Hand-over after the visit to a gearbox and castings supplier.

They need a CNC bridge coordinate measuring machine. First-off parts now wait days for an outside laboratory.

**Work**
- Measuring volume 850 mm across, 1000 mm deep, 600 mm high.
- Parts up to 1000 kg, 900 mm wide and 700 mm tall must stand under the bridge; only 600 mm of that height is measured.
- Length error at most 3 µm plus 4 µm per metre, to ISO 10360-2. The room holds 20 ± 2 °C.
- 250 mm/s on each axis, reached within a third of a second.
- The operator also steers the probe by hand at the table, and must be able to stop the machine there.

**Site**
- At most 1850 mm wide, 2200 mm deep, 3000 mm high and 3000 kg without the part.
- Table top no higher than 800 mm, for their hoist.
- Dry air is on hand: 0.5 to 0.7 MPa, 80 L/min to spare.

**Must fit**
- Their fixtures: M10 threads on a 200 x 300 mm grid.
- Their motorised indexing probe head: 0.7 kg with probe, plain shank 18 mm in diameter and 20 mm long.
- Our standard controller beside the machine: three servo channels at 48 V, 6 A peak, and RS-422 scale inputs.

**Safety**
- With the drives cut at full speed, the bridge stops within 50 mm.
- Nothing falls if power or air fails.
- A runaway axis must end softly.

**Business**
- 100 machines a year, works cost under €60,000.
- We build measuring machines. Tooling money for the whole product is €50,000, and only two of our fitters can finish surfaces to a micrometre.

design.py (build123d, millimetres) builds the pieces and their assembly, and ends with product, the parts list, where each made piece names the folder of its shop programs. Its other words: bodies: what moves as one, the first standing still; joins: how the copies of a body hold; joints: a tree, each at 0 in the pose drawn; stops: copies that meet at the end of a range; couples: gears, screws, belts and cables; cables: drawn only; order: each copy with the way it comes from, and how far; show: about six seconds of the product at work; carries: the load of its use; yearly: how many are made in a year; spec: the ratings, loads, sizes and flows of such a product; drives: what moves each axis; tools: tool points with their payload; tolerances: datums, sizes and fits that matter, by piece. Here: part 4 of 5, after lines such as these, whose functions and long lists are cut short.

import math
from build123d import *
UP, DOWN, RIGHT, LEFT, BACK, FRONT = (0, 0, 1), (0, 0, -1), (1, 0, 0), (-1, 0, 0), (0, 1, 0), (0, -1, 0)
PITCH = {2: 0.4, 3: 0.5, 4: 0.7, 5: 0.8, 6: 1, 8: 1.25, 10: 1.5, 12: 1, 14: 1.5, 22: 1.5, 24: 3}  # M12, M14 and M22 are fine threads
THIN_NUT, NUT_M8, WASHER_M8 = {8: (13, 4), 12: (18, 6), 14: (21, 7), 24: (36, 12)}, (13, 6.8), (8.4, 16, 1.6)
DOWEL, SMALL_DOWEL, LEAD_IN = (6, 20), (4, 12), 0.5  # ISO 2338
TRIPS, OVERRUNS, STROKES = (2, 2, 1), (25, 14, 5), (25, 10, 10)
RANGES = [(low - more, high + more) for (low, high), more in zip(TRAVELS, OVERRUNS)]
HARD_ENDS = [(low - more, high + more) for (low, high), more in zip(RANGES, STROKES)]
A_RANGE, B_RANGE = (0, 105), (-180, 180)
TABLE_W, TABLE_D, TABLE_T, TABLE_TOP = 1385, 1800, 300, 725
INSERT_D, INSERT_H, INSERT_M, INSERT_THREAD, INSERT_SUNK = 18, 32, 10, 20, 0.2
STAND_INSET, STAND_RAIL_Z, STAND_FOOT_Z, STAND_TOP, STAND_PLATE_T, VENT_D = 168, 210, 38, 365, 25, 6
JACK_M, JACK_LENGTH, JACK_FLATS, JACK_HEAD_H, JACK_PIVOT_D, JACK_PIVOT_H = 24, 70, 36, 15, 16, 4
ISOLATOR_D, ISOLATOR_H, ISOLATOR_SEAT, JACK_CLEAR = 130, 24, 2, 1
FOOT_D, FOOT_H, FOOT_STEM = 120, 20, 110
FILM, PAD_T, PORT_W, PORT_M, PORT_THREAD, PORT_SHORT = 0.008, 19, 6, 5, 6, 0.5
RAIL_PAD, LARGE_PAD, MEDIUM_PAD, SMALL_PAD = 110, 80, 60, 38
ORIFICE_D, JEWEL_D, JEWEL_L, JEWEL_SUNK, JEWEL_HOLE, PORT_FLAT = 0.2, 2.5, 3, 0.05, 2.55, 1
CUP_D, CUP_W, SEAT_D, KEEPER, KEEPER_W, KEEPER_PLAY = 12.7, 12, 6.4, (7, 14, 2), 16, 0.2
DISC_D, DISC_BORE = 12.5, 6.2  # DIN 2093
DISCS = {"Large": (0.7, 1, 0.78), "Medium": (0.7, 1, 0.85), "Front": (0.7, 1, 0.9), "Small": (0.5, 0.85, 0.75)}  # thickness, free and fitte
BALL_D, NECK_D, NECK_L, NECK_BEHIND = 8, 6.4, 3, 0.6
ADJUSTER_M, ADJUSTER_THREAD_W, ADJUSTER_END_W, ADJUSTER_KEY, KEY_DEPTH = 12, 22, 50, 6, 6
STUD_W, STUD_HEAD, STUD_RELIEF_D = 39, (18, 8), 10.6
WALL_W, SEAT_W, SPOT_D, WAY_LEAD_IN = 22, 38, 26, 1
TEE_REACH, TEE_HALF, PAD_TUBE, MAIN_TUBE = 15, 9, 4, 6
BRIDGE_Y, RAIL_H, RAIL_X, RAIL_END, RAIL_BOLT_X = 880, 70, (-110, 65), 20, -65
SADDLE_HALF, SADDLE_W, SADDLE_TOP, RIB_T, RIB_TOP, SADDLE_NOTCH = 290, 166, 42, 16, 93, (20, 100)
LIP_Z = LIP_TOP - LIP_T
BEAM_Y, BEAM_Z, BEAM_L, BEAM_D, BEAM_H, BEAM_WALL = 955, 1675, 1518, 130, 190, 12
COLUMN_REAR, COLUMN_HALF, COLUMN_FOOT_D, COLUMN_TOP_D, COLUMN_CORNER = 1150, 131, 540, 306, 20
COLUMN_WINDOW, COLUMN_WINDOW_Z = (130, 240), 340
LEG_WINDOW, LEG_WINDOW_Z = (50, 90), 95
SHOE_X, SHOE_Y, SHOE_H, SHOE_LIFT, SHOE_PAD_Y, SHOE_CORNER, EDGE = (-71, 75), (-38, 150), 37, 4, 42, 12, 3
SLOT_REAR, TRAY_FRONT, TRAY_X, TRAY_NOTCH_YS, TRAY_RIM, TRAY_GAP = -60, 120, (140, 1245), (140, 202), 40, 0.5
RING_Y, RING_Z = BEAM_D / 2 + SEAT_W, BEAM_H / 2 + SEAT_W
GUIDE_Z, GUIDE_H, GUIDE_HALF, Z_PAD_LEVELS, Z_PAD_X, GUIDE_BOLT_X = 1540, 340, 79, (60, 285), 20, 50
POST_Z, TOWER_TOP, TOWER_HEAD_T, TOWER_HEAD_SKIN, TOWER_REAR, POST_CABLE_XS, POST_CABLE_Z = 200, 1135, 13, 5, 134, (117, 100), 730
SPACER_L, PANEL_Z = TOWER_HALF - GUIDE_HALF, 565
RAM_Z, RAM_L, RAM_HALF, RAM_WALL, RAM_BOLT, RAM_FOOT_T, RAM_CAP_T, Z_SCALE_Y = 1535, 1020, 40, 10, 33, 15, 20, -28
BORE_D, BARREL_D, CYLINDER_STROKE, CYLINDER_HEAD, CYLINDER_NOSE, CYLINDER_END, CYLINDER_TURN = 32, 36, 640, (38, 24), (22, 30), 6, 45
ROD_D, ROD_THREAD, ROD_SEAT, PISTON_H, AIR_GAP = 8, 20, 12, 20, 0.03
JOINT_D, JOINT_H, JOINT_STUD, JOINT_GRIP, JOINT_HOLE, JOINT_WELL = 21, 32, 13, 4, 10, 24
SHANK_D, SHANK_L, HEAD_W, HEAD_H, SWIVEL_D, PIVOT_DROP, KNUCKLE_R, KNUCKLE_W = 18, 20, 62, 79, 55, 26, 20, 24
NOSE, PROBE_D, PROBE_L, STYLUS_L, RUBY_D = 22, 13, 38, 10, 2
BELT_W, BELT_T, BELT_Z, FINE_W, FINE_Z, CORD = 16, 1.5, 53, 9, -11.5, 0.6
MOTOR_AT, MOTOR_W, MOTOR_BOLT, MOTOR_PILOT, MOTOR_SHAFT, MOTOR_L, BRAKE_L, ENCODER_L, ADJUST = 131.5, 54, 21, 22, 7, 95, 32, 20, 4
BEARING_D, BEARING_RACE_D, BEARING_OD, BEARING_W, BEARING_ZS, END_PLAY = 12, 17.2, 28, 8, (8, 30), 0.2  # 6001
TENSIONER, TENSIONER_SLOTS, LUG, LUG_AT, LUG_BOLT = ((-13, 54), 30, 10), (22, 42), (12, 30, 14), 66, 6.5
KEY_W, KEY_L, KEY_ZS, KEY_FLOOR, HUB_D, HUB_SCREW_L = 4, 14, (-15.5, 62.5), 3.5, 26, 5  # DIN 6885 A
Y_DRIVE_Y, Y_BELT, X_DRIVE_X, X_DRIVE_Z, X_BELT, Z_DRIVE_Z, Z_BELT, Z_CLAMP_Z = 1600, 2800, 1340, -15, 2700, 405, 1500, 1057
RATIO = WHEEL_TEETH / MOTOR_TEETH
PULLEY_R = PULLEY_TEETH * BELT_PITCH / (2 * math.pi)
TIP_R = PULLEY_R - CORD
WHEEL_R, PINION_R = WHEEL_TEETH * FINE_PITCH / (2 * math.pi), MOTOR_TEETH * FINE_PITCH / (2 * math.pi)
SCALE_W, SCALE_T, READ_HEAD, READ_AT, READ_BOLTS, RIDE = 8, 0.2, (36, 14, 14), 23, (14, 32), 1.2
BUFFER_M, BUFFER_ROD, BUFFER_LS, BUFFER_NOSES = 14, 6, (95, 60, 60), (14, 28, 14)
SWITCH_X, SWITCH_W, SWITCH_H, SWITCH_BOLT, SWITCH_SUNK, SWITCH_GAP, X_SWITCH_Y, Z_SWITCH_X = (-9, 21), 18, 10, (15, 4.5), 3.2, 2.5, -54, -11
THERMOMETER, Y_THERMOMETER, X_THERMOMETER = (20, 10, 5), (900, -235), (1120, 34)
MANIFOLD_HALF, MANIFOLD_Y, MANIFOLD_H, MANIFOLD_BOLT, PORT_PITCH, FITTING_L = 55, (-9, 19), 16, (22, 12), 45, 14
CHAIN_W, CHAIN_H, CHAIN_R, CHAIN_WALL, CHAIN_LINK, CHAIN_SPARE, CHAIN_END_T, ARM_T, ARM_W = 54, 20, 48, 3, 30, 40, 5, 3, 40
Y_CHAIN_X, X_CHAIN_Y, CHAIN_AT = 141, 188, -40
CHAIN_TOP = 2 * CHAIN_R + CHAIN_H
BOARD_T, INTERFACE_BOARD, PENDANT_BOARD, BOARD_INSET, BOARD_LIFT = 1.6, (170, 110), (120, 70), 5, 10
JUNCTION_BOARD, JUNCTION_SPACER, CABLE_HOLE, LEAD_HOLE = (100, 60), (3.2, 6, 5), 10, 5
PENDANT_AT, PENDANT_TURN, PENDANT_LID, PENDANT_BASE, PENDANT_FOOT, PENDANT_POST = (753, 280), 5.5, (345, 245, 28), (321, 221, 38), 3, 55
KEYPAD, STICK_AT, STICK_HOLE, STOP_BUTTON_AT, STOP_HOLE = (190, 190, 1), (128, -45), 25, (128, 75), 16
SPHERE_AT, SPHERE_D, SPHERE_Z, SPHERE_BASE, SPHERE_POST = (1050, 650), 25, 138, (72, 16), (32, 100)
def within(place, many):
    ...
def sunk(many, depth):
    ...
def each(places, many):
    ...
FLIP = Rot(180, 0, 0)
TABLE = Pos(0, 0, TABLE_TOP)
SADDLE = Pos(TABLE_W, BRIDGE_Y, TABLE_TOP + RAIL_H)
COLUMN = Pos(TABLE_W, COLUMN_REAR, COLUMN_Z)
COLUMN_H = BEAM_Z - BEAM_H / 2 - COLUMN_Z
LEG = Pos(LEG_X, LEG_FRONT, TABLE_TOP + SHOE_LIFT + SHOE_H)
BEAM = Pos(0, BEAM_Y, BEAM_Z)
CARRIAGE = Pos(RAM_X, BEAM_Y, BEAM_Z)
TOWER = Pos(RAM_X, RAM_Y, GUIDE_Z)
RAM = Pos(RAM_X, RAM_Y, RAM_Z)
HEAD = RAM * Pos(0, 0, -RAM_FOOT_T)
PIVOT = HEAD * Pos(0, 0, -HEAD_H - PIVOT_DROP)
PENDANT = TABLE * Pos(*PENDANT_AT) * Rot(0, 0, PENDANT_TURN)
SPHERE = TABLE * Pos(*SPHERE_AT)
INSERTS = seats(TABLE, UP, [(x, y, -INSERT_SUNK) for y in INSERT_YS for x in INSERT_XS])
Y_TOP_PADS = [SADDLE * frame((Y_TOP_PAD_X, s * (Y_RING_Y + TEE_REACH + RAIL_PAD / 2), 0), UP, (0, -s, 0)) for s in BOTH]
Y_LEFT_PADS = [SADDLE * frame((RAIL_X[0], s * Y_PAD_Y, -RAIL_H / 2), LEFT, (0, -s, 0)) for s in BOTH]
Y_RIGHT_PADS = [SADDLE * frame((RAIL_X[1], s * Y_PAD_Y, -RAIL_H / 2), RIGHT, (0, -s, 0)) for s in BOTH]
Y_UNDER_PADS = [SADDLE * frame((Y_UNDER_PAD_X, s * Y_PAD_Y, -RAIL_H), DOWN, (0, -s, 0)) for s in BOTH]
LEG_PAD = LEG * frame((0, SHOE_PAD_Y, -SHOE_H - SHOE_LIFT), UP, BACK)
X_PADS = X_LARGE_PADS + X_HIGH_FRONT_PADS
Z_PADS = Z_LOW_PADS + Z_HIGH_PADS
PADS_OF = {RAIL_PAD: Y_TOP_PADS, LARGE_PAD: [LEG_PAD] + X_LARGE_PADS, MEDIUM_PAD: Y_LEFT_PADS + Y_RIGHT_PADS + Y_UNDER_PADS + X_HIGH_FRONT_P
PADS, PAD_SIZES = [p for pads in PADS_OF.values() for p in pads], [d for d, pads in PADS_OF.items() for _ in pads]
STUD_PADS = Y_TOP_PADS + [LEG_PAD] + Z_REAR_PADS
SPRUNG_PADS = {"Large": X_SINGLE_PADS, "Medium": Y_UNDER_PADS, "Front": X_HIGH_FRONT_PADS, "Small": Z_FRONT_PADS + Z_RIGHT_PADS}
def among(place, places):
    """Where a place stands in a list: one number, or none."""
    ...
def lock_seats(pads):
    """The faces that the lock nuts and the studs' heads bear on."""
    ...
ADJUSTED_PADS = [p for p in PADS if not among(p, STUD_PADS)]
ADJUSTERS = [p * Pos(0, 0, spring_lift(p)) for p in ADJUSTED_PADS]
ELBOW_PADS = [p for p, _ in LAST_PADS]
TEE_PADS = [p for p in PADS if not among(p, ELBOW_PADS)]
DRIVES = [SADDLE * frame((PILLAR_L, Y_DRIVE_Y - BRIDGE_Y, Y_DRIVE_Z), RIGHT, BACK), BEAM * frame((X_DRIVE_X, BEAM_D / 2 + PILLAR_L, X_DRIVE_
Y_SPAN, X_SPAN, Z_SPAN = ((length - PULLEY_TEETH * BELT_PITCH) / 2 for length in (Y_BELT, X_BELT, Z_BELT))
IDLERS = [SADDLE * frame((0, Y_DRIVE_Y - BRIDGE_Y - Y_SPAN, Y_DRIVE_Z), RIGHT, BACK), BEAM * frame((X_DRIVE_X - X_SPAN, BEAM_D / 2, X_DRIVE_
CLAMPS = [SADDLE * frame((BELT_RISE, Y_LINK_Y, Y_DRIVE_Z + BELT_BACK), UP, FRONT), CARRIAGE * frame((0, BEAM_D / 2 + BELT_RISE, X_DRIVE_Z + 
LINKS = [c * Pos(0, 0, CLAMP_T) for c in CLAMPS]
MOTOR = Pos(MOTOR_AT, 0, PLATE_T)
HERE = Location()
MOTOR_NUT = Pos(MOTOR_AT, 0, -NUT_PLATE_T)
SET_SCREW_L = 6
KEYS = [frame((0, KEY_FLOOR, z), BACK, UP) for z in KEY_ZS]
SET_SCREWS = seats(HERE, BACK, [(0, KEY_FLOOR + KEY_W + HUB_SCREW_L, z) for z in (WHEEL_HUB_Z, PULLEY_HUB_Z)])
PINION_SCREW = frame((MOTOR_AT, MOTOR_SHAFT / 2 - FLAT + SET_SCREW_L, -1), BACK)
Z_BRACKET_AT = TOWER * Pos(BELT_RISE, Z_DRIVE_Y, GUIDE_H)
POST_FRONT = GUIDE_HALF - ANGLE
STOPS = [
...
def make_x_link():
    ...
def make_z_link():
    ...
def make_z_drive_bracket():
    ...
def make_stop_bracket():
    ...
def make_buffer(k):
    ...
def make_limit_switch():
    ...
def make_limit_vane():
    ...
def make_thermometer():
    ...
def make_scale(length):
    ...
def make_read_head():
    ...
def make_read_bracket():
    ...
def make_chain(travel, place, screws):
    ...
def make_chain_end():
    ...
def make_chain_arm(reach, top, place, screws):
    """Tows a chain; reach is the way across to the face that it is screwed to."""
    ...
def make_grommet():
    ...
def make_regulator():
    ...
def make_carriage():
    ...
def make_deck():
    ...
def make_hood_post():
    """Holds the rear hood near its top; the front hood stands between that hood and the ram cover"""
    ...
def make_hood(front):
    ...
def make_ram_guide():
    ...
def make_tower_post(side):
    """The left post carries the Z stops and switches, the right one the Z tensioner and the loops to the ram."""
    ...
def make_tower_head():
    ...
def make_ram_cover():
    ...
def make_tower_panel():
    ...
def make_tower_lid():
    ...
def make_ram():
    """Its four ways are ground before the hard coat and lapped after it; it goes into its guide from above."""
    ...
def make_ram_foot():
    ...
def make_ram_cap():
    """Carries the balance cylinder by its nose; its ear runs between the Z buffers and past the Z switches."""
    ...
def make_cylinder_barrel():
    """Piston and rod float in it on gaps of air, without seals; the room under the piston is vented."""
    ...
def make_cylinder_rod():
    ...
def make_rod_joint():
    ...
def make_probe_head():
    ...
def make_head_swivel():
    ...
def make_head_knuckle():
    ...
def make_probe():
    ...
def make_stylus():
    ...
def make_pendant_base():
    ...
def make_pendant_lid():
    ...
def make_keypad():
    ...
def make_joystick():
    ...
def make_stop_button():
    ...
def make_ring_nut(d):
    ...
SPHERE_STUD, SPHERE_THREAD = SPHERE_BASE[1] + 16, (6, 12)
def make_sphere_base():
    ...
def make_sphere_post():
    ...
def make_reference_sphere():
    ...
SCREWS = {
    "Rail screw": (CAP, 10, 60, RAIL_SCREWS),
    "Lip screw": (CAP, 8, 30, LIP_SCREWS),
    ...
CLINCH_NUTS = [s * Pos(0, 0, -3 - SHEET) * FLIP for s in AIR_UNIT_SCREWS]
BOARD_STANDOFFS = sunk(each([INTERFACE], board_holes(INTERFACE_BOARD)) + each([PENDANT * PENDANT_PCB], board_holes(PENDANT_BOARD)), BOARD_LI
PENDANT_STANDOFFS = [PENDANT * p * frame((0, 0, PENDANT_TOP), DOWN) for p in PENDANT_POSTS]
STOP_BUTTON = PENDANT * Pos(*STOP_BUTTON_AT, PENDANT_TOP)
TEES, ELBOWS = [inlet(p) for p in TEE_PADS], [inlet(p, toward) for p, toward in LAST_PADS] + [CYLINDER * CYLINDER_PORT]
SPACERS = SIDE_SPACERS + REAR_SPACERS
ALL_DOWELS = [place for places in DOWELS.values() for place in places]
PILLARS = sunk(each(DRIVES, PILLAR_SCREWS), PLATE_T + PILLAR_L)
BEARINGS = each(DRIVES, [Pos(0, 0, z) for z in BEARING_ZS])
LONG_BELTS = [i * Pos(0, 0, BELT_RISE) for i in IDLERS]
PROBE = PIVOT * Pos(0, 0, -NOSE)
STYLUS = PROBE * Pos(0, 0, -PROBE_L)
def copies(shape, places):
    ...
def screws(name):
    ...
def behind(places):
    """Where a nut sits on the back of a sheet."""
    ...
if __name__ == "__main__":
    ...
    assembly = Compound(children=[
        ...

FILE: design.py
        *copies(make_disc_spring("Large"), sunk(SPRUNG_PADS["Large"], -FILM - CUP_W)),  # Large pad spring
        *copies(make_disc_spring("Medium"), sunk(SPRUNG_PADS["Medium"], -FILM - CUP_W)),  # Medium pad spring
        *copies(make_disc_spring("Front"), sunk(SPRUNG_PADS["Front"], -FILM - CUP_W)),  # Front pad spring
        *copies(make_disc_spring("Small"), sunk(SPRUNG_PADS["Small"], -FILM - CUP_W)),  # Small pad spring
        *copies(make_washer(*KEEPER), sunk(PADS, -FILM - KEEPER_W)),  # Pad keeper
        *copies(make_pad_stud(), STUD_PADS),  # Pad stud
        *copies(make_pad_adjuster(), ADJUSTERS),  # Pad adjuster
        *copies(make_thin_nut(ADJUSTER_M), lock_seats(ADJUSTED_PADS)),  # Adjuster nut
        *copies(make_pad_fitting(True), TEES),  # Pad tee
        *copies(make_pad_fitting(False), ELBOWS),  # Pad elbow
        *copies(make_manifold(), MANIFOLDS),  # Manifold
        *copies(make_fitting(PAD_TUBE), PAD_FITTINGS),  # Branch fitting
        *copies(make_fitting(MAIN_TUBE), MAIN_FITTINGS),  # Main fitting
        *copies(make_plug(), PLUGS),  # Port plug
        SADDLE * make_saddle(),  # Saddle-1
        SADDLE * make_saddle_lip(),  # Saddle lip-1
        SADDLE * make_column_base(),  # Column base-1
        COLUMN * make_column(),  # Column-1
        COLUMN_DOOR * make_door(COLUMN_WINDOW, COLUMN_DOOR, COLUMN_DOOR_SCREWS),  # Column door-1
        LEG * make_left_leg(),  # Left leg-1
        LEG_DOOR * make_door(LEG_WINDOW, LEG_DOOR, LEG_DOOR_SCREWS),  # Leg door-1
        LEG * make_leg_shoe(),  # Leg shoe-1
        GUARD * make_edge_guard(),  # Edge guard-1
        BEAM * make_beam(),  # Beam-1
        BEAM * make_front_cover(),  # Front cover-1
        BEAM * make_rear_cover(),  # Rear cover-1
        BEAM * make_chain_tray(),  # Chain tray-1
        BEAM * make_end_cap(-1),  # Left end cap-1
        BEAM * Pos(BEAM_L, 0, 0) * make_end_cap(1),  # Right end cap-1
        CARRIAGE * make_carriage(),  # Carriage-1
        DECK * make_deck(),  # Deck-1
        *copies(make_hood_post(), HOOD_POSTS),  # Hood post
        HOODS[0] * make_hood(True),  # Front hood-1
        HOODS[1] * make_hood(False),  # Rear hood-1
        TOWER * make_ram_guide(),  # Ram guide-1
        TOWER * make_tower_post(-1),  # Left post-1
        TOWER * make_tower_post(1),  # Right post-1
        TOWER_HEAD * make_tower_head(),  # Tower head-1
        TOWER * make_ram_cover(),  # Ram cover-1
        TOWER * make_tower_panel(),  # Tower panel-1
        TOWER * make_tower_lid(),  # Tower lid-1
        *copies(make_spacer(), SPACERS),  # Cover spacer
        RAM * make_ram(),  # Ram-1
        HEAD * make_ram_foot(),  # Ram foot-1
        RAM_CAP * make_ram_cap(),  # Ram cap-1
        CYLINDER * make_cylinder_barrel(),  # Cylinder barrel-1
        CYLINDER * make_cylinder_rod(),  # Cylinder rod-1
        RAM_CAP * Pos(0, 0, RAM_CAP_T) * make_ring_nut(CYLINDER_NOSE[0]),  # Cylinder nut-1
        ROD_NUT * make_thin_nut(ROD_D),  # Rod nut-1
        ROD_JOINT * make_rod_joint(),  # Rod joint-1
        HANGER_WASHER * make_washer(*WASHER_M8),  # Hanger washer-1
        HANGER_NUT * make_nut(ROD_D, *NUT_M8),  # Hanger nut-1
        REGULATOR * make_regulator(),  # Balance regulator-1
        HEAD * make_probe_head(),  # Probe head-1
        PIVOT * make_head_swivel(),  # Head swivel-1
        PIVOT * make_head_knuckle(),  # Head knuckle-1
        PROBE * make_probe(),  # Touch probe-1
        STYLUS * make_stylus(),  # Stylus-1
        *copies(make_drive_plate(), DRIVES),  # Drive plate
        *copies(make_motor_nut_plate(), each(DRIVES, [MOTOR_NUT])),  # Motor nut plate
        *copies(make_pillar(), PILLARS),  # Drive pillar
        *copies(make_bearing_housing(), DRIVES),  # Bearing housing
        *copies(make_bearing_ring(BEARING_D, BEARING_RACE_D), BEARINGS),  # Bearing inner ring
        *copies(make_bearing_ring(BEARING_RACE_D + 0.04, BEARING_OD), BEARINGS),  # Bearing outer ring
        *copies(make_drive_shaft(), DRIVES),  # Drive shaft
        *copies(make_key(), each(DRIVES, KEYS)),  # Pulley key
        *copies(make_reduction_pulley(), DRIVES),  # Reduction pulley
        *copies(make_drive_pulley(), DRIVES),  # Drive pulley
        *copies(make_motor_pinion(), each(DRIVES, [Pos(MOTOR_AT, 0, 0)])),  # Motor pulley
        *copies(make_belt(MOTOR_AT, WHEEL_R - FINE_CORD, PINION_R - FINE_CORD, FINE_W, 1.2), sunk(DRIVES, -FINE_Z)),  # Reduction belt
        *copies(make_motor_stator(), each(DRIVES[:2], [MOTOR])),  # Motor stator
        *copies(make_motor_rotor(), each(DRIVES[:2], [MOTOR])),  # Motor rotor
        *copies(make_motor_encoder(), each(DRIVES[:2], [MOTOR * Pos(0, 0, MOTOR_L)])),  # Motor encoder
        DRIVES[2] * MOTOR * make_motor_stator(),  # Z motor stator-1
        DRIVES[2] * MOTOR * make_motor_rotor(),  # Z motor rotor-1
        DRIVES[2] * MOTOR * Pos(0, 0, MOTOR_L) * make_motor_brake(),  # Z motor brake-1
        DRIVES[2] * MOTOR * Pos(0, 0, MOTOR_L + BRAKE_L) * make_motor_encoder(),  # Z motor encoder-1
        LONG_BELTS[0] * make_belt(Y_SPAN, TIP_R, TIP_R, BELT_W, BELT_T),  # Y belt-1
        LONG_BELTS[1] * make_belt(X_SPAN, TIP_R, TIP_R, BELT_W, BELT_T),  # X belt-1
        LONG_BELTS[2] * make_belt(Z_SPAN, TIP_R, TIP_R, BELT_W, BELT_T),  # Z belt-1
        *copies(make_tensioner(), IDLERS),  # Tensioner
        *copies(make_tension_lug(), each(IDLERS, [Pos(LUG_AT, 0, 0)])),  # Tension lug
        *copies(make_idler_post(), sunk(IDLERS, -TENSIONER[2])),  # Idler post
        *copies(make_idler_hub(), LONG_BELTS),  # Idler hub
        *copies(make_idler_wheel(), LONG_BELTS),  # Idler pulley
        *copies(make_belt_clamp(), CLAMPS),  # Belt clamp
        *copies(make_clamp_cap(), CLAMPS),  # Clamp cap
        LINKS[0] * make_y_link(),  # Y link-1
        LINKS[1] * make_x_link(),  # X link-1
        LINKS[2] * make_z_link(),  # Z link-1
        Z_BRACKET_AT * make_z_drive_bracket(),  # Z drive bracket-1
        *copies(make_stop_bracket(), STOPS),  # Stop bracket
        *copies(make_buffer(0), BUFFERS[:2]),  # Y buffer
        *copies(make_buffer(1), BUFFERS[2:]),  # Buffer
        *copies(make_thin_nut(BUFFER_M), each(STOPS, [BUFFER_NUT])),  # Buffer nut
        *copies(make_limit_switch(), SWITCHES),  # Limit switch
        *copies(make_limit_vane(), VANES),  # Limit vane
        *copies(make_thermometer(), THERMOMETERS),  # Temperature sensor
        SCALES[0] * make_scale(Y_SCALE_L),  # Y scale-1
        SCALES[1] * make_scale(X_SCALE_L),  # X scale-1
        SCALES[2] * make_scale(Z_SCALE_L),  # Z scale-1
        *copies(make_read_bracket(), READERS),  # Read bracket

        *copies(make_read_head(), READERS),  # Read head
        Y_CHAIN * make_chain(HARD_ENDS[0], Y_CHAIN, CHAIN_SCREWS[:2]),  # Y cable chain-1
        X_CHAIN * make_chain(HARD_ENDS[1], X_CHAIN, CHAIN_SCREWS[2:]),  # X cable chain-1
        *copies(make_chain_end(), CHAINS),  # Chain end
        Y_CHAIN * make_chain_arm(Y_ARM_REACH, Y_ARM_TOP, Y_CHAIN, Y_ARM_SCREWS),  # Y chain arm-1
        X_CHAIN * make_chain_arm(-X_ARM_REACH, X_ARM_TOP, X_CHAIN, X_ARM_SCREWS),  # X chain arm-1
        *copies(make_board(JUNCTION_BOARD), JUNCTIONS),  # Junction board
        *copies(make_washer(*JUNCTION_SPACER), each(JUNCTIONS, JUNCTION_FEET)),  # Junction spacer
        *copies(make_grommet(), GROMMETS),  # Grommet
        PENDANT * make_pendant_base(),  # Pendant base-1
        PENDANT * make_pendant_lid(),  # Pendant lid-1
        PENDANT * PENDANT_PCB * make_board(PENDANT_BOARD),  # Pendant board-1
        PENDANT * Pos(0, 0, PENDANT_TOP) * make_keypad(),  # Keypad-1
        *copies(make_joystick(), each([PENDANT], STICKS)),  # Joystick
        *copies(make_ring_nut(STICK_HOLE), behind(each([PENDANT], STICKS))),  # Joystick nut
        STOP_BUTTON * make_stop_button(),  # Stop button-1
        behind([STOP_BUTTON])[0] * make_ring_nut(STOP_HOLE),  # Stop button nut-1
        *copies(make_standoff(4, PENDANT_POST), PENDANT_STANDOFFS),  # Pendant standoff
        *copies(make_rubber_foot(), each([PENDANT], PENDANT_FEET)),  # Pendant foot
        SPHERE * make_sphere_base(),  # Sphere base-1
        SPHERE * Pos(0, 0, SPHERE_BASE[1]) * make_sphere_post(),  # Sphere post-1
        SPHERE * Pos(0, 0, SPHERE_BASE[1] + SPHERE_POST[1]) * make_reference_sphere(),  # Reference sphere-1
        *copies(make_dowel(*DOWEL), sunk(ALL_DOWELS, DOWEL[1] / 2)),  # Dowel
        *copies(make_dowel(*SMALL_DOWEL), sunk(RAM_DOWELS, SMALL_DOWEL[1] / 2)),  # Ram dowel
        *screws("Rail screw"),  # Rail screw
        *screws("Lip screw"),  # Lip screw
        *screws("Base screw"),  # Base screw
        *screws("Column screw"),  # Column screw
        *screws("Beam screw"),  # Beam screw
        *screws("Shoe screw"),  # Shoe screw
        *screws("Guard screw"),  # Guard screw
        *screws("Door screw"),  # Door screw
        *screws("End cap screw"),  # End cap screw
        *screws("Rear cover screw"),  # Rear cover screw
        *screws("Tray screw"),  # Tray screw
        *screws("Hatch screw"),  # Hatch screw
        *screws("Block screw"),  # Block screw
        *screws("Wall screw"),  # Wall screw
        *screws("Floor screw"),  # Floor screw
        *screws("Band bracket screw"),  # Band bracket screw
        *screws("Strip screw"),  # Strip screw
        *screws("Air unit screw"),  # Air unit screw
        *screws("Board screw"),  # Board screw
        *screws("Pillar screw"),  # Pillar screw
        *screws("Housing screw"),  # Housing screw
        *screws("Motor screw"),  # Motor screw
        *screws("Pulley set screw"),  # Pulley set screw
        *screws("Pinion set screw"),  # Pinion set screw
        *screws("Tensioner screw"),  # Tensioner screw
        *screws("Lug screw"),  # Lug screw
        *screws("Tension screw"),  # Tension screw
        *screws("Idler screw"),  # Idler screw
        *screws("Clamp screw"),  # Clamp screw
        *screws("Z link screw"),  # Z link screw
        *screws("Link screw"),  # Link screw
        *screws("Y link screw"),  # Y link screw
        *screws("X link screw"),  # X link screw
        *screws("Z bracket screw"),  # Z bracket screw
        *screws("Stop screw"),  # Stop screw
        *screws("Switch screw"),  # Switch screw
        *screws("Vane screw"),  # Vane screw
        *screws("Read bracket screw"),  # Read bracket screw
        *screws("Read head screw"),  # Read head screw
        *screws("Chain end screw"),  # Chain end screw
        *screws("Chain screw"),  # Chain screw
        *screws("Arm screw"),  # Arm screw
        *screws("Guide screw"),  # Guide screw
        *screws("Deck screw"),  # Deck screw
        *screws("Post screw"),  # Post screw
        *screws("Tower head screw"),  # Tower head screw
        *screws("Ram cover screw"),  # Ram cover screw
        *screws("Panel screw"),  # Panel screw
        *screws("Lid screw"),  # Lid screw
        *screws("Hood screw"),  # Hood screw
        *screws("Hood post screw"),  # Hood post screw
        *screws("Ram foot screw"),  # Ram foot screw
        *screws("Ram cap screw"),  # Ram cap screw
        *screws("Shank screw"),  # Shank screw
        *screws("Manifold screw"),  # Manifold screw
        *screws("Regulator screw"),  # Regulator screw
        *screws("Junction screw"),  # Junction screw
        *screws("Pendant screw"),  # Pendant screw
    ])


# ================================================================ product
AXES, HOSTS, MOVERS = "YXZ", ("frame", "bridge", "carriage"), ("bridge", "carriage", "ram")
TRAVEL_WAYS = (BACK, RIGHT, UP)
WHITE, BLUE, STAND_GREY, BLACK, PALE = "#e9e4e1 paint", "#2c2090 paint", "#33383a paint", "#17181a paint", "#dcdbe0 paint"
HARD_COAT, DYED, PLAIN, STEEL, STONE = "#3a3a38 anodised", "#17181a anodised", "aluminium", "blackened steel", "#414144 granite"
BAR, PROFILE, CASTING, AL_SHEET, DC01, S235 = "aluminium 6061-T6", "aluminium 6063-T6", "aluminium A356", "aluminium 5052-H32", "steel DC01", "mild steel S235"
MOTOR_NAME = "DC servo motor 48 V 110 W, 0.36 N m, 3000 rpm, with 1000-line encoder"
Z_MOTOR_NAME = MOTOR_NAME + " and 24 V spring-applied brake 0.6 N m"
HEAD_NAME = "motorised indexing probe head, two geared servo motors with encoders and locks, 0.45 N m"
IDLER_NAME = "idler pulley AT5, 20 teeth, with two ball bearings"
CYLINDER_NAME = f"low-friction air cylinder {BORE_D} x {CYLINDER_STROKE}, piston and rod on air gaps, without seals, friction under 1 N"
SOCKET_NAMES = {
    **{kind: (f"{kind} socket", f"12 poles, 7.5 A, key at {turn} degrees") for kind, turn in SOCKET_KEYS.items()},
    "control": ("Socket", "19 poles, 3 A"), "scale": ("Scale socket", "24 poles, shielded"),
    "head": ("Head socket", "19 poles, shielded"), "pendant": ("Pendant socket", "8 poles"), "workpiece": ("Workpiece socket", "3 poles"),
}
PAD_PIECES = {RAIL_PAD: "Rail air pad", LARGE_PAD: "Large air pad", MEDIUM_PAD: "Medium air pad", SMALL_PAD: "Small air pad"}
SPRING_PIECES = {kind: f"{kind} pad spring" for kind in DISCS}


def xyz(v):
    return [round(c, 4) for c in (v.position if isinstance(v, Location) else v)]


def way_of(place, local=UP):
    return xyz(Plane(place).from_local_coords(local) - place.position)


def some(name, numbers):
    return [f"{name}-{k + 1}" for k in numbers]


def first(name, count):
    return some(name, range(count))


def share(name, k, count=1):
    """The k-th set of a piece's copies."""
    return some(name, range(k * count, (k + 1) * count))


def every(*names):
    return [copy for name in names for copy in first(name, len(SCREWS[name][3]))]


def one(*names):
    return [f"{name}-1" for name in names]


def thread(place, m, start, depth, male=False, pitch=None):
    return {"male": male, "d": m, "pitch": pitch or PITCH[m], "from": xyz(place * Pos(0, 0, -start)), "to": xyz(place * Pos(0, 0, -start - depth))}


def threads(piece, rows):
    return [thread(p, m, start, depth) for at, m, start, depth in rows for p in within(piece, at)]


def adjuster_threads(piece, pads):
    return threads(piece, [(lock_seats(pads), ADJUSTER_M, 0, SEAT_W - WALL_W - 1)])


def made(name, material, finish, **more):
    return {name: {"folder": name.lower().replace(" ", "_"), "material": material, "finish": finish, **more}}


def bought(name, what, material, finish, grams, **more):
    return {name: {"bought": what, "material": material, "finish": finish, "grams": grams, **more}}


def socket(kind):
    (name, poles), d = SOCKET_NAMES[kind], SOCKET_DS[kind]
    return bought(name, f"round panel socket M{d}, keyed, {poles}", "brass", "nickel", round(1.5 * d), threads=[thread(HERE, d, 0, 20, True, 1)]) | ring_nut(f"{name} nut", d, 1)


def disc_spring(kind):
    t, free, _ = DISCS[kind]
    return bought(SPRING_PIECES[kind], f"disc spring DIN 2093, {DISC_D} x {DISC_BORE} x {t}, free height {free}", "spring steel", STEEL, round(0.73 * t, 2))


def buffer(name, k, joules, grams):
    return bought(name, f"hydraulic shock absorber M{BUFFER_M} x 1.5, stroke {STROKES[k]}, {joules} J, adjustable", "steel", STEEL, grams, threads=[thread(HERE, BUFFER_M, 1, BUFFER_LS[k] - 2, True)])


def ring_nut(name, d, pitch):
    return bought(name, f"lock nut M{d} x {pitch}", "brass", "nickel", round(d / 3), threads=[thread(HERE, d, -4, 4, pitch=pitch)])


PORT_STUD = [thread(HERE, PORT_M, 0, 4, True)]
PIECES = {
    **made("Stand leg", S235, STAND_GREY), **made("Cross rail", S235, STAND_GREY), **made("Long rail", S235, STAND_GREY), **made("Stand post", S235, STAND_GREY),
    **made("Stand plate", S235, STAND_GREY, threads=[thread(HERE, JACK_M, -STAND_PLATE_T, STAND_PLATE_T)]),
    **made("Jack screw", "steel C45", "zinc steel", threads=[thread(HERE, JACK_M, 4, JACK_LENGTH - 4, True)]),
    **made("Table insert", "stainless steel 303", "stainless steel", threads=[thread(HERE, INSERT_M, 0, INSERT_THREAD)]),
    **made("Inner wall", DC01, WHITE), **made("Outer wall", DC01, WHITE), **made("Housing hatch", DC01, WHITE), **made("Front cap", DC01, WHITE), **made("Rear cap", DC01, WHITE),
    **made("Housing block", BAR, PLAIN), **made("Band bracket", S235, BLACK), **made("Band strip", S235, BLACK), **made("Cover band", "fabric", "#1d1d1f rubber"),
    **made("Interface board", "FR4", "green"), **made("Junction board", "FR4", "green"), **made("Pendant board", "FR4", "green"),
    **made("Rail air pad", BAR, HARD_COAT), **made("Large air pad", BAR, HARD_COAT), **made("Medium air pad", BAR, HARD_COAT), **made("Small air pad", BAR, HARD_COAT),
    **made("Pad adjuster", "alloy steel 42CrMo4", STEEL, threads=[thread(HERE, ADJUSTER_M, -ADJUSTER_END_W, ADJUSTER_END_W - ADJUSTER_THREAD_W, True)]),
    **made("Pad stud", "alloy steel 42CrMo4", STEEL, threads=[thread(HERE, ADJUSTER_M, NECK_L - STUD_W, STUD_W - NECK_L - ADJUSTER_THREAD_W, True)]),
    **made("Manifold", BAR, PLAIN),
    **made("Saddle", CASTING, BLACK, threads=adjuster_threads(SADDLE, Y_TOP_PADS + Y_LEFT_PADS + Y_RIGHT_PADS)),
    **made("Saddle lip", BAR, PLAIN, threads=adjuster_threads(SADDLE, Y_UNDER_PADS)),
    **made("Column base", BAR, BLACK), **made("Column", CASTING, WHITE), **made("Column door", AL_SHEET, WHITE),
    **made("Left leg", CASTING, WHITE), **made("Leg door", AL_SHEET, WHITE),
    **made("Leg shoe", BAR, WHITE, threads=adjuster_threads(LEG, [LEG_PAD])), **made("Edge guard", BAR, WHITE),
    **made("Beam", PROFILE, HARD_COAT), **made("Front cover", AL_SHEET, PALE), **made("Rear cover", AL_SHEET, PALE, inside=BLACK), **made("Chain tray", AL_SHEET, BLACK),
    **made("Left end cap", BAR, BLUE), **made("Right end cap", BAR, BLUE),
    **made("Carriage", CASTING, BLACK, threads=adjuster_threads(CARRIAGE, X_PADS)), **made("Deck", BAR, PLAIN), **made("Hood post", BAR, PLAIN),
    **made("Front hood", "ABS", "#2c2090 plastic"), **made("Rear hood", "ABS", "#2c2090 plastic"),
    **made("Ram guide", PROFILE, PLAIN, threads=adjuster_threads(TOWER, Z_PADS)),
    **made("Left post", PROFILE, PLAIN), **made("Right post", PROFILE, PLAIN), **made("Tower head", BAR, WHITE),
    **made("Ram cover", AL_SHEET, WHITE), **made("Tower panel", AL_SHEET, WHITE), **made("Tower lid", AL_SHEET, WHITE),
    **made("Ram", PROFILE, HARD_COAT), **made("Ram foot", BAR, DYED), **made("Ram cap", BAR, PLAIN),
    **made("Drive plate", BAR, PLAIN), **made("Motor nut plate", S235, "zinc steel"), **made("Drive pillar", BAR, PLAIN), **made("Bearing housing", BAR, PLAIN), **made("Drive shaft", "steel C45", STEEL),
    **made("Tensioner", BAR, PLAIN), **made("Tension lug", BAR, PLAIN), **made("Idler post", BAR, PLAIN),
    **made("Belt clamp", BAR, PLAIN), **made("Clamp cap", PROFILE, PLAIN),
    **made("Y link", BAR, PLAIN), **made("X link", PROFILE, PLAIN), **made("Z link", BAR, PLAIN), **made("Z drive bracket", PROFILE, PLAIN),
    **made("Stop bracket", BAR, PLAIN), **made("Limit vane", PROFILE, PLAIN), **made("Read bracket", PROFILE, PLAIN), **made("Y chain arm", AL_SHEET, PLAIN), **made("X chain arm", AL_SHEET, PLAIN),
    **made("Pendant base", DC01, "#c9c6c8 paint"), **made("Pendant lid", DC01, WHITE),
    **made("Sphere base", "steel C45", STEEL), **made("Sphere post", "steel C45", STEEL, threads=[thread(HERE, INSERT_M, SPHERE_BASE[1] - 4, SPHERE_STUD - SPHERE_BASE[1] + 4, True)]),
    **bought("Table", "granite surface plate 1385 x 1800 x 300, DIN 876 grade 00, with threaded inserts", "granite", STONE, 2205000, threads=threads(TABLE, TABLE_THREADS)),
    **bought("Y rail", "granite straight edge 175 x 70 x 1760, lapped on four faces, with threaded inserts", "granite", STONE, 63400, threads=threads(SADDLE, RAIL_THREADS)),
    **bought("Levelling foot", "levelling foot M24, base 120", "steel", "zinc steel", 1600, threads=[thread(HERE, JACK_M, -FOOT_STEM, FOOT_STEM - FOOT_H, True)]),
    **bought("Isolator", f"vibration isolating mount {ISOLATOR_D} x {ISOLATOR_H}, 25 kN, rubber between steel plates", "steel", "black rubber", 1250),
    **{k: v for kind in SOCKET_NAMES for k, v in socket(kind).items()},
    **ring_nut("Cylinder nut", CYLINDER_NOSE[0], 1.5), **ring_nut("Gland nut", 12, 1.5), **ring_nut("Joystick nut", STICK_HOLE, 1), **ring_nut("Stop button nut", STOP_HOLE, 1),
    **bought("Air unit", "air service unit: shut-off valve, filter, mist separator, regulator 0.4 MPa with gauge, solenoid valve 24 V 2 W, pressure switch", "aluminium", "#b9bcc0 paint", 1500),
    **bought("Cylinder barrel", CYLINDER_NAME, "aluminium", PLAIN, 520, threads=[thread(HERE, CYLINDER_NOSE[0], 1 - CYLINDER_NOSE[1], CYLINDER_NOSE[1] - 1, True), thread(CYLINDER_PORT, PORT_M, 0, PORT_THREAD)]),
    **bought("Cylinder rod", CYLINDER_NAME, "stainless steel", "stainless steel", 330, threads=[thread(HERE, ROD_D, -ROD_TOP, ROD_THREAD, True)]),
    **bought("Rod joint", "floating joint M8 for a cylinder's rod, 1 mm of offset and 5 degrees of tilt", "steel", "zinc steel", 70, threads=[thread(FLIP, ROD_D, 0, ROD_SEAT + 2), thread(HERE, ROD_D, -JOINT_H - JOINT_STUD, JOINT_STUD, True)]),
    **{k: v for kind in SPRING_PIECES for k, v in disc_spring(kind).items()},
    **bought("Pad keeper", "polyurethane washer {} x {} x {}, 70 Shore A".format(*KEEPER), "TPU", "#c9a227 rubber", 0.3),
    **bought("Balance regulator", "relieving precision air regulator 0.01 to 0.4 MPa with check valve at its inlet", "aluminium", "#b9bcc0 paint", 190),
    **bought("Pad orifice", f"ruby orifice {ORIFICE_D} in a brass mount {JEWEL_D} x 3", "brass", "brass", 0.1),
    **bought("Pad tee", "push-in tee M5 for 4 mm tube", "brass", "nickel", 5, threads=PORT_STUD),
    **bought("Pad elbow", "push-in elbow M5 for 4 mm tube", "brass", "nickel", 4, threads=PORT_STUD),
    **bought("Branch fitting", "push-in fitting M5 for 4 mm tube", "brass", "nickel", 3, threads=PORT_STUD),
    **bought("Main fitting", "push-in fitting M5 for 6 mm tube", "brass", "nickel", 4, threads=PORT_STUD),
    **bought("Port plug", "sealing plug M5", "brass", "nickel", 2, threads=PORT_STUD),
    **bought("Cover spacer", "hexagon spacer M4 x 55, male and female", "brass", "nickel", 24, threads=[thread(HERE, 4, 0, 8, True), thread(HERE, 4, -SPACER_L, 12)]),
    **bought("Probe head", HEAD_NAME, "aluminium", DYED, 460), **bought("Head swivel", HEAD_NAME, "aluminium", DYED, 130),
    **bought("Head knuckle", HEAD_NAME, "aluminium", DYED, 55, threads=[thread(FLIP, 8, -NOSE, 7)]),
    **bought("Touch probe", "kinematic touch-trigger probe, 13 x 38, M8", "stainless steel", "stainless steel", 22, threads=[thread(FLIP, 8, 0, 5, True), thread(FLIP, 2, -PROBE_L, 4)]),
    **bought("Stylus", "stylus M2 x 10 with 2 mm ruby ball", "stainless steel", "stainless steel", 0.4, threads=[thread(FLIP, 2, 0, 3, True)]),
    **bought("Reference sphere", "ceramic reference sphere 25 on an M6 stem", "ceramic", "#f2f0ea ceramic", 40, threads=[thread(HERE, 6, 0, 8, True)]),
    **bought("Reduction pulley", "timing pulley HTD 3M, 128 teeth, bore 12 with keyway", "aluminium", PLAIN, 215, threads=threads(HERE, [(SET_SCREWS[:1], 4, -0.5, HUB_SCREW_L)])),
    **bought("Drive pulley", "timing pulley AT5, 20 teeth, bore 12 with keyway", "aluminium", PLAIN, 40, threads=threads(HERE, [(SET_SCREWS[1:], 4, -0.5, HUB_SCREW_L)])),
    **bought("Pulley key", f"parallel key DIN 6885 A {KEY_W} x {KEY_W} x {KEY_L}", "steel C45", "steel", 1.7),
    **bought("Motor pulley", "timing pulley HTD 3M, 16 teeth, bore 7", "aluminium", PLAIN, 10, threads=threads(Pos(MOTOR_AT, 0, 0), [([PINION_SCREW], 4, -0.5, SET_SCREW_L)])),
    **bought("Reduction belt", "toothed belt HTD 501-3M, 9 wide", "rubber", "black rubber", 12),
    **{k: v for axis, length in zip(AXES, (Y_BELT, X_BELT, Z_BELT)) for k, v in bought(f"{axis} belt", f"toothed belt AT5, 16 wide, welded endless at {length}, steel cords", "TPU", "#d8d4c4 rubber", round(length * 0.054)).items()},
    **bought("Idler hub", IDLER_NAME, "steel", "steel", 30), **bought("Idler pulley", IDLER_NAME, "aluminium", PLAIN, 25),
    **bought("Motor stator", MOTOR_NAME, "steel", BLACK, 620),
    **bought("Motor rotor", MOTOR_NAME, "steel", "steel", 330), **bought("Motor encoder", MOTOR_NAME, "PC", "black plastic", 70),
    **bought("Z motor stator", Z_MOTOR_NAME, "steel", BLACK, 620),
    **bought("Z motor rotor", Z_MOTOR_NAME, "steel", "steel", 330), **bought("Z motor brake", Z_MOTOR_NAME, "steel", "steel", 300), **bought("Z motor encoder", Z_MOTOR_NAME, "PC", "black plastic", 70),
    **buffer("Y buffer", 0, 20, 85), **buffer("Buffer", 1, 20, 55),
    **bought("Limit switch", "flat inductive proximity switch 30 x 18 x 10, 24 V, 5 mm on all metals (factor 1), normally closed", "PBT-GF30", "#d8b020 plastic", 12),
    **bought("Temperature sensor", "digital surface temperature sensor, 0.1 K, two-wire bus", "aluminium", PLAIN, 3),
    **{k: v for axis, length in zip(AXES, (Y_SCALE_L, X_SCALE_L, Z_SCALE_L)) for k, v in bought(f"{axis} scale", f"self-adhesive steel tape scale for a linear encoder, 20 um pitch, with a reference mark, {length} long", "stainless steel", "gold", round(length * 0.013)).items()},
    **bought("Read head", "optical linear encoder read head, 0.1 um, 5 V, RS-422 pairs for A, B and the reference mark", "zinc", BLACK, 20),
    **{k: v for axis, place, at, grams in (("Y", Y_CHAIN, CHAIN_SCREWS[:2], 400), ("X", X_CHAIN, CHAIN_SCREWS[2:], 350)) for k, v in bought(f"{axis} cable chain", f"cable drag chain {CHAIN_W} x {CHAIN_H}, R {CHAIN_R}, for the {axis} travel, its fixed end with M4 brass inserts", "PA6", "black plastic", grams, threads=[thread(Pos(s.position.X, s.position.Y, CHAIN_END_T), 4, 0, CHAIN_END_T) for s in within(place, at)]).items()},
    **bought("Chain end", "drag chain end bracket with M4 brass inserts and tie comb", "PA6-GF30", "black plastic", 20, threads=threads(HERE, [(CHAIN_END_SCREWS, 4, ARM_T, CHAIN_END_T)])),
    **bought("Junction spacer", "spacer sleeve {} x {} x {}".format(*JUNCTION_SPACER), "brass", "nickel", 0.9),
    **bought("Grommet", "push-in cable grommet for a 10 hole, bore 6", "rubber", "black rubber", 1),
    **bought("Keypad", "membrane keypad, 46 keys, self-adhesive", "PET", "#8d8b90 plastic", 60),
    **bought("Joystick", "two-axis Hall joystick, 5 V, spring-centred", "PA6", "black plastic", 45, threads=[thread(HERE, STICK_HOLE, 0, 12, True, 1)]),
    **bought("Stop button", "emergency stop button 16 mm, two normally closed contacts, 24 V 3 A", "PC", "#7a1414 plastic", 20, threads=[thread(HERE, STOP_HOLE, 0, 12, True, 1)]),
    "Jack nut": {"bought": "ISO4035 M24"}, "Adjuster nut": {"bought": "ISO4035 M12x1"}, "Buffer nut": {"bought": "ISO4035 M14x1.5"},
    "Clinch nut": {"bought": "CLINCH M4"}, "Gland": {"bought": "GLAND M12"}, "Pendant foot": {"bought": "FOOT 10x3"},
    "Board standoff": {"bought": f"STANDOFF M3x{BOARD_LIFT}"}, "Pendant standoff": {"bought": f"STANDOFF M4x{PENDANT_POST}"},
    "Dowel": {"bought": "ISO2338 {}x{}".format(*DOWEL)}, "Ram dowel": {"bought": "ISO2338 {}x{}".format(*SMALL_DOWEL)},
    "Hanger washer": {"bought": "ISO7089 M8"}, "Hanger nut": {"bought": "ISO4032 M8"}, "Rod nut": {"bought": "ISO4035 M8"},
    "Bearing inner ring": {"bought": "BEARING 6001"}, "Bearing outer ring": {"bought": "BEARING 6001"},
    **{name: {"bought": f"{standard} M{m}x{length}"} for name, (standard, m, length, _) in SCREWS.items()},
}

# ---------------------------------------------------------------- bodies
PAD_NAMES = [copy for d, pads in PADS_OF.items() for copy in first(PAD_PIECES[d], len(pads))]
STATORS, ROTORS = (first(f"Motor {part}", 2) + one(f"Z motor {part}") for part in ("stator", "rotor"))
MOTOR_ENDS = [["Motor encoder-1"], ["Motor encoder-2"], one("Z motor brake", "Z motor encoder")]
SADDLE_PADS = Y_TOP_PADS + Y_LEFT_PADS + Y_RIGHT_PADS
BUFFER_NAMES, CYLINDER_ELBOW = first("Y buffer", 2) + first("Buffer", 4), some("Pad elbow", [len(ELBOW_PADS)])
BRANCHES, MAINS, PORT_PLUGS = ((0, 1, 2), (3, 4), (5, 6, 7)), ((0, 1), (2, 3), (4,)), ((), (0,), (1,))


def pad_parts(pad):
    """What makes up an air bearing: the pad, its orifice, fitting, disc spring and keeper; its stud or its adjuster; the lock nut."""
    k = among(pad, PADS)
    fitting = some("Pad tee", among(pad, TEE_PADS)) + some("Pad elbow", among(pad, ELBOW_PADS))
    spring = [copy for kind, pads in SPRUNG_PADS.items() for copy in some(SPRING_PIECES[kind], among(pad, pads))]
    ball = some("Pad stud", among(pad, STUD_PADS)) + some("Pad adjuster", among(pad, ADJUSTED_PADS))
    return [PAD_NAMES[k[0]]], some("Pad orifice", k), fitting, spring, some("Pad keeper", k), ball, some("Adjuster nut", among(pad, ADJUSTED_PADS))


def pad_set(pads):
    return [copy for p in pads for copies_of in pad_parts(p) for copy in copies_of]


def dowel_numbers(*hosts):
    return [k for k, place in enumerate(ALL_DOWELS) if any(place is p for host in hosts for p in DOWELS[host])]


def sets(k, **counts):
    return [copy for name, count in counts.items() for copy in share(name.replace("_", " "), k, count)]


def drive_set(k):
    """What an axis leaves on the member that carries its drive."""
    fixed = sets(k, Drive_plate=1, Motor_nut_plate=1, Drive_pillar=4, Bearing_housing=1, Bearing_outer_ring=2, Reduction_belt=1, Pillar_screw=4, Housing_screw=3, Motor_screw=4, Tensioner=1, Tension_lug=1, Idler_post=1, Idler_hub=1, Tensioner_screw=2, Lug_screw=2, Tension_screw=1, Idler_screw=1)
    return fixed + sets(k, Stop_bracket=2, Buffer_nut=2, Stop_screw=4, Limit_switch=2, Switch_screw=4) + [*BUFFER_NAMES[2 * k:2 * k + 2], STATORS[k], *MOTOR_ENDS[k], f"{AXES[k]} belt-1"]


def clamp_set(k):
    return sets(k, Belt_clamp=1, Clamp_cap=1, Clamp_screw=4, Link_screw=2) + one(f"{AXES[k]} link")


def service_set(k):
    return sets(k, Read_bracket=1, Read_head=1, Read_bracket_screw=2, Read_head_screw=2, Manifold=1, Manifold_screw=2) + some("Branch fitting", BRANCHES[k]) + some("Main fitting", MAINS[k]) + some("Port plug", PORT_PLUGS[k])


def towing_set(k):
    return sets(k, Chain_end=1, Chain_end_screw=2, Arm_screw=2, Junction_board=1, Junction_spacer=4, Junction_screw=4) + one(f"{AXES[k]} chain arm")


BODIES = {
    "frame": one("Table"),
    "bridge": one("Saddle", "Saddle lip", "Column base", "Column", "Column door", "Left leg", "Leg door", "Leg shoe", "Edge guard", "Beam", "Front cover", "Rear cover", "Chain tray", "Left end cap", "Right end cap", "X scale", "X cable chain") + share("Temperature sensor", 1)
    + every("Lip screw", "Base screw", "Column screw", "Beam screw", "Shoe screw", "Guard screw", "Door screw", "End cap screw", "Rear cover screw", "Tray screw", "Y link screw") + share("Chain screw", 1, 2)
    + some("Dowel", dowel_numbers("Saddle", "Column", "Left leg", "Leg shoe")) + pad_set(SADDLE_PADS + Y_UNDER_PADS + [LEG_PAD]) + drive_set(1) + clamp_set(0) + service_set(0) + towing_set(0),
    "carriage": one("Carriage", "Deck", "Front hood", "Rear hood", "Ram guide", "Left post", "Right post", "Tower head", "Ram cover", "Tower panel", "Tower lid", "Cylinder rod", "Rod nut", "Rod joint", "Hanger washer", "Hanger nut", "Balance regulator", "Z drive bracket")
    + every("X link screw", "Z bracket screw", "Guide screw", "Deck screw", "Post screw", "Tower head screw", "Vane screw", "Ram cover screw", "Panel screw", "Lid screw", "Hood screw", "Hood post screw", "Regulator screw") + first("Hood post", 2) + first("Limit vane", 2) + first("Grommet", 2) + first("Cover spacer", len(SPACERS))
    + some("Dowel", dowel_numbers("Carriage")) + pad_set(X_PADS + Z_PADS) + drive_set(2) + clamp_set(1) + service_set(1) + service_set(2) + towing_set(1),
    "ram": one("Ram", "Ram foot", "Ram cap", "Cylinder barrel", "Cylinder nut", "Z scale", "Probe head") + every("Ram foot screw", "Ram cap screw", "Shank screw", "Z link screw") + first("Ram dowel", len(RAM_DOWELS))
    + share("Grommet", 1, 2) + share("Temperature sensor", 2) + CYLINDER_ELBOW + clamp_set(2),
    "swivel": one("Head swivel"),
    "knuckle": one("Head knuckle", "Touch probe", "Stylus"),
    **{f"{axis} shaft": sets(k, Drive_shaft=1, Reduction_pulley=1, Drive_pulley=1, Bearing_inner_ring=2, Pulley_key=2, Pulley_set_screw=2) for k, axis in enumerate(AXES)},
    **{f"{axis} rotor": [ROTORS[k]] + sets(k, Motor_pulley=1, Pinion_set_screw=1) for k, axis in enumerate(AXES)},
    **{f"{axis} idler": share("Idler pulley", k) for k, axis in enumerate(AXES)},
}

# The stand is MAG welded. Inserts, orifices and temperature sensors are bonded with epoxy; scales, keypad and feet are self-adhesive.
JOINS = [
    *([f"{rail}-{k + 1}", f"Stand leg-{leg + 1}", "weld"] for rail, ends in (("Cross rail", ((0, 1), (2, 3))), ("Long rail", ((0, 2), (1, 3)))) for k, legs in enumerate(ends) for leg in legs),
    *([plate, under, "weld"] for plate, under in zip(first("Stand plate", 9), first("Stand leg", 4) + one("Stand post") + first("Stand leg", 4))),
    ["Stand post-1", "Cross rail-2", "weld"],
    *([mount, f"Jack screw-{k + 1}", "rests"] for k, mount in enumerate(first("Isolator", 3))),
    *(["Table-1", mount, "rests"] for mount in first("Isolator", 3)),
    *([insert, "Table-1", "glue"] for insert in first("Table insert", len(INSERTS))),
    *([orifice, pad, "glue"] for orifice, pad in zip(first("Pad orifice", len(PADS)), PAD_NAMES)),
    *([keeper, other, "snap"] for p in PADS for (pad,), _, _, _, (keeper,), (ball,), _ in [pad_parts(p)] for other in (pad, ball)),
    *([sensor, host, "glue"] for sensor, host in zip(first("Temperature sensor", 3), one("Table", "Beam", "Ram"))),
    ["Y scale-1", "Y rail-1", "glue"], ["X scale-1", "Beam-1", "glue"], ["Z scale-1", "Ram-1", "glue"],
    *([nut, "Rear cap-1", "press"] for nut in first("Clinch nut", len(CLINCH_NUTS))),
    *([standoff, "Rear cap-1" if k < 6 else "Pendant base-1", "press"] for k, standoff in enumerate(first("Board standoff", len(BOARD_STANDOFFS)))),
    *([standoff, "Pendant lid-1", "press"] for standoff in first("Pendant standoff", 4)),
    *([ring, f"Drive shaft-{k // 2 + 1}", "press"] for k, ring in enumerate(first("Bearing inner ring", 6))),
    *([dowel, f"{host}-1", "press"] for host in DOWELS for dowel in some("Dowel", dowel_numbers(host))),
    *([dowel, "Ram-1", "press"] for dowel in first("Ram dowel", len(RAM_DOWELS))),
    *([grommet, host, "press"] for grommet, host in zip(first("Grommet", 4), one("Right post", "Right post", "Ram cap", "Ram cap"))),
    ["Keypad-1", "Pendant lid-1", "glue"],
    *(join for foot in first("Pendant foot", 4) for join in ([foot, "Pendant base-1", "glue"], [foot, "Table-1", "rests"])),
]

# ---------------------------------------------------------------- motion
JOINTS = [
    *({"name": axis, "type": "slide", "on": HOSTS[k], "moves": MOVERS[k], "at": xyz((SADDLE, CARRIAGE, TOWER * Pos(0, 0, GUIDE_H / 2))[k]), "axis": TRAVEL_WAYS[k], "range": RANGES[k]} for k, axis in enumerate(AXES)),
    {"name": "B", "type": "hinge", "on": "ram", "moves": "swivel", "at": xyz(PIVOT * Pos(0, 0, PIVOT_DROP)), "axis": UP, "range": B_RANGE},
    {"name": "A", "type": "hinge", "on": "swivel", "moves": "knuckle", "at": xyz(PIVOT), "axis": LEFT, "range": A_RANGE},
    *({"name": f"{axis} {part}", "type": "hinge", "on": HOSTS[k], "moves": f"{axis} {part}", "at": xyz(place), "axis": way_of(place)} for k, axis in enumerate(AXES) for part, place in (("shaft", DRIVES[k] * Pos(0, 0, BELT_Z / 2)), ("rotor", DRIVES[k] * MOTOR), ("idler", LONG_BELTS[k]))),
]


def turn_per_mm(k):
    hand = Vector(way_of(DRIVES[k])).cross(Vector(way_of(CLAMPS[k]))).dot(Vector(TRAVEL_WAYS[k]))
    return round(hand * math.degrees(1 / PULLEY_R), 4)


COUPLES = [
    couple
    for k, axis in enumerate(AXES)
    for couple in (
        {"follows": f"{axis} shaft", "drive": axis, "ratio": turn_per_mm(k), "between": sets(k, Drive_pulley=1, Belt_clamp=1), "belt": f"{axis} belt-1"},
        {"follows": f"{axis} idler", "drive": f"{axis} shaft", "between": sets(k, Idler_pulley=1, Drive_pulley=1), "belt": f"{axis} belt-1"},
        {"follows": f"{axis} rotor", "drive": f"{axis} shaft", "ratio": RATIO, "between": sets(k, Motor_pulley=1, Reduction_pulley=1), "belt": f"Reduction belt-{k + 1}"},
    )
]


def run(body, place, *points):
    return [(body, (place * Pos(*p)).position) for p in points]


def cable(d, finish, *runs):
    """A cable along the corners given, bent round each at three diameters."""
    corners = [c for r in runs for c in r]
    ways = [(b[1] - a[1]).normalized() for a, b in zip(corners, corners[1:])]
    points = [(*corners[0], ways[0])]
    for (body, p), come, go in zip(corners[1:], ways, ways[1:]):
        reach = 3 * d * math.tan(math.radians(come.get_angle(go)) / 2)
        points += [(body, p - come * reach, come), (body, p + go * reach, go)] if reach > 0.5 else [(body, p, go)]
    points.append((*corners[-1], ways[-1]))
    kept = [points[0]] + [b for a, b in zip(points, points[1:]) if (b[1] - a[1]).length > 0.5]
    return {"d": d, "finish": finish, "through": [[body, xyz(p), xyz(way)] for body, p, way in kept]}


# Each cable's lane across the Y chain and its place in the row that climbs past the saddle; the air tube and the head cable part the motors from the scales.
Y_LANES = {"X motor": (-19.5, 27), "Z motor": (-11.5, 38), "air": (-3.5, 50), "head": (4, 61), "loom": (12.5, 73), "Y head": (20.5, 93)}
# Its lane across the X chain, where it climbs behind the carriage, and where it passes the deck.
X_LANES = {"Z motor": (-17, 48, -136), "air": (-6.5, 62, -125), "head": (3.5, 24, -147), "loom": (15, 12, -158)}
COLUMN_TOPS = {"X motor": (30, -75), "Z motor": (-28, -80), "air": (-28, -66), "head": (-28, -52), "loom": (0, -70), "leg": (0, BEAM_Y - COLUMN_REAR)}
Y_CHAIN_OUT, X_CHAIN_OUT = CHAIN_TOP - CHAIN_H / 2 - RAIL_H - TABLE_T, TRAY_Z + CHAIN_TOP - CHAIN_H / 2

RISER_X, LEG_RISER_Y, OVER_BAND, OVER_COLUMN, OVER_RING, UNDER_DECK, DECK_WAY_Y = SADDLE_W - 6, 84, RIB_TOP + 6.5, 25 - BEAM_H / 2, 163, 151, -75


def in_chain(k, lane):
    """From the fixed end round the loop to the moving end."""
    fixed, loop = chain_ends(HARD_ENDS[k])
    low, high = CHAIN_H / 2, CHAIN_TOP - CHAIN_H / 2
    arc = [(loop - CHAIN_R * math.sin(a) / math.cos(math.pi / 8), lane, CHAIN_TOP / 2 - CHAIN_R * math.cos(a) / math.cos(math.pi / 8)) for a in (math.pi * (2 * j + 1) / 8 for j in range(4))]
    return run(HOSTS[k], CHAINS[k], (fixed + 20, lane, low), *arc[:2]) + run(MOVERS[k], CHAINS[k], *arc[2:], (ARM_W / 2, lane, high))


def to_y_chain(name, y, z, landing):
    """Comes over its lane at y and z, and lies on the floor from landing on."""
    x = TABLE_W + Y_CHAIN_X - Y_LANES[name][0]
    return run("frame", TABLE, (x, y, z), (x, landing, CHAIN_H / 2 - TABLE_T)) + in_chain(0, Y_LANES[name][0])


def out_of_y_chain(name):
    lane, y = Y_LANES[name]
    return run("bridge", SADDLE, (Y_CHAIN_X - lane, y, Y_CHAIN_OUT), (Y_CHAIN_X - lane, y, Y_CHAIN_OUT + 50), (RISER_X, y, Y_CHAIN_OUT + 130))


def up_column(name):
    x, y = (55, Y_LANES[name][1]) if name in Y_LANES else (22, LEG_RISER_Y)
    return run("bridge", SADDLE, (RISER_X, y, OVER_BAND), (x, y, OVER_BAND), (x, y, 250)) + run("bridge", COLUMN, (*COLUMN_TOPS[name], COLUMN_H - 120))


def out_of_column(name, z=OVER_COLUMN):
    return run("bridge", COLUMN, (*COLUMN_TOPS[name], COLUMN_H + BEAM_H / 2 + z))


def to_x_chain(name):
    lane, climb, _ = X_LANES[name]
    x, y = TRAY_X[1] - 25, X_CHAIN_Y + lane
    return run("bridge", BEAM, (x, y, OVER_COLUMN), (x, y, TRAY_Z + CHAIN_H / 2)) + in_chain(1, lane) + run("carriage", CARRIAGE, (climb, y, X_CHAIN_OUT))


def to_deck(name, across, top):
    lane, climb, x = X_LANES[name]
    return run("carriage", CARRIAGE, (climb, X_CHAIN_Y + lane, OVER_RING), (x, across, OVER_RING), (x, DECK_WAY_Y, OVER_RING), (x, DECK_WAY_Y, top))


def into_motor(k, side, out):
    return run(HOSTS[k], DRIVES[k] * MOTOR, (MOTOR_W / 2 + 3, side * out, MOTOR_L - 14), (MOTOR_W / 2 + 3, side * 10, MOTOR_L - 14))


def off_switch(k, out):
    return run(HOSTS[k // 2], SWITCHES[k], *((SWITCH_X[1] + more, 0, SWITCH_H / 2) for more in (0, out)))


def off_thermometer(k, out):
    return run(("frame", "bridge", "ram")[k], THERMOMETERS[k], *((THERMOMETER[0] / 2 + more, 0, THERMOMETER[2] / 2) for more in (0, out)))


def off_read_head(k, out):
    """out < 0: from the end that faces the moving member."""
    end = READ_AT + (READ_HEAD[0] / 2 if out > 0 else 1 - READ_HEAD[0] / 2)
    return run(("bridge", "carriage", "carriage")[k], READERS[k], *((end + more, 0, RIDE + READ_HEAD[2] / 2) for more in (0, out)))


def off_port(body, port, out):
    return run(body, port, (0, 0, 4), (0, 0, FITTING_L + out))


def off_socket(kind, out, y=0):
    return run("frame", SOCKETS[kind][0], (0, y, -11), (0, y, -out))


# the middles of the boards' sockets
INTERFACE_PLUGS = {
    "controller": (52, 40), "scales": (52, 12), "loom": (2, 26), "Y head": (0, -2), "brake": (66, -42), "air": (-12, 46), "rear switch": (-36, 46),
    "front switch": (10, -46), "table": (-6, -46), "workpiece": (-20, -46), "pendant": (-55, -42),
}
JUNCTION_PLUGS = {"in": (-20, 17), "out": (19, 17), "X head": (-27, -21), "Z head": (-2, -21), "low switch": (18, -21), "high switch": (31, -21), "sensor": (39, -4)}
PENDANT_PLUGS = {"lead": (48, 0), "left stick": (-35, -25), "right stick": (30, -25), "stop": (35, 25), "keypad": (-12, 25)}


def onto_board(body, place, at, height):
    return run(body, place, (*at, height), (*at, BOARD_T + 8))


def onto_interface(plug, height, y=0):
    return onto_board("frame", INTERFACE * Pos(0, y, 0), INTERFACE_PLUGS[plug], height)


def onto_junction(k, plug, height):
    return onto_board(MOVERS[k], JUNCTIONS[k], JUNCTION_PLUGS[plug], height)


def onto_pendant(plug, height):
    return onto_board("frame", PENDANT * PENDANT_PCB, PENDANT_PLUGS[plug], height)


def loop_to_ram(grommet, rise, riser, plane, x, top):
    """Climbs behind the right post, passes its grommet, and hangs in a loop that follows the ram."""
    post, z = POST_CABLE_XS[grommet], POST_CABLE_Z + rise
    return run("carriage", TOWER, (post, riser, z), (post, plane, z), (post, plane, 660), (x, plane, 660)) + run("ram", RAM, (x, plane, RAM_L + top))


POWER, SIGNAL, AIR, LEAD = "black rubber", "#55585c rubber", "#3a78c8 plastic", "#d5d5d2 rubber"
Y_TUBE, X_TUBE, Z_TUBE = (RAIL_X[0] - PORT_W, RAIL_X[1] + PORT_W, -RAIL_H - PORT_W), (BEAM_D / 2 + PORT_W, BEAM_H / 2 + PORT_W), RAM_HALF + PORT_W
FEED_Z, RING_FEED_Z, DECK_TUBE_Z, Y_BRANCH_X = LIP_Z - MANIFOLD_H / 2, RING_Z + MANIFOLD_H / 2, GUIDE_H + MANIFOLD_H / 2, 6.5
Z_RINGS = (Z_PAD_LEVELS[0] + SMALL_PAD / 2 + TEE_REACH, Z_PAD_LEVELS[1] - SMALL_PAD / 2 - TEE_REACH)
ELBOW_Y = SHOE_PAD_Y + LARGE_PAD / 2 + TEE_REACH
Z_SWITCH_LEAD = (-70, POST_FRONT - SWITCH_H / 2)


def z_ring(z, end):
    r = Z_TUBE
    return run("carriage", TOWER, (-r, -r, z), (r, -r, z), (r, r, z), (end, r, z))


def out_of_tower(z):
    return run("carriage", TOWER, (Z_SWITCH_LEAD[0], 100, z), (-116, 112, z), (-116, 240, z))
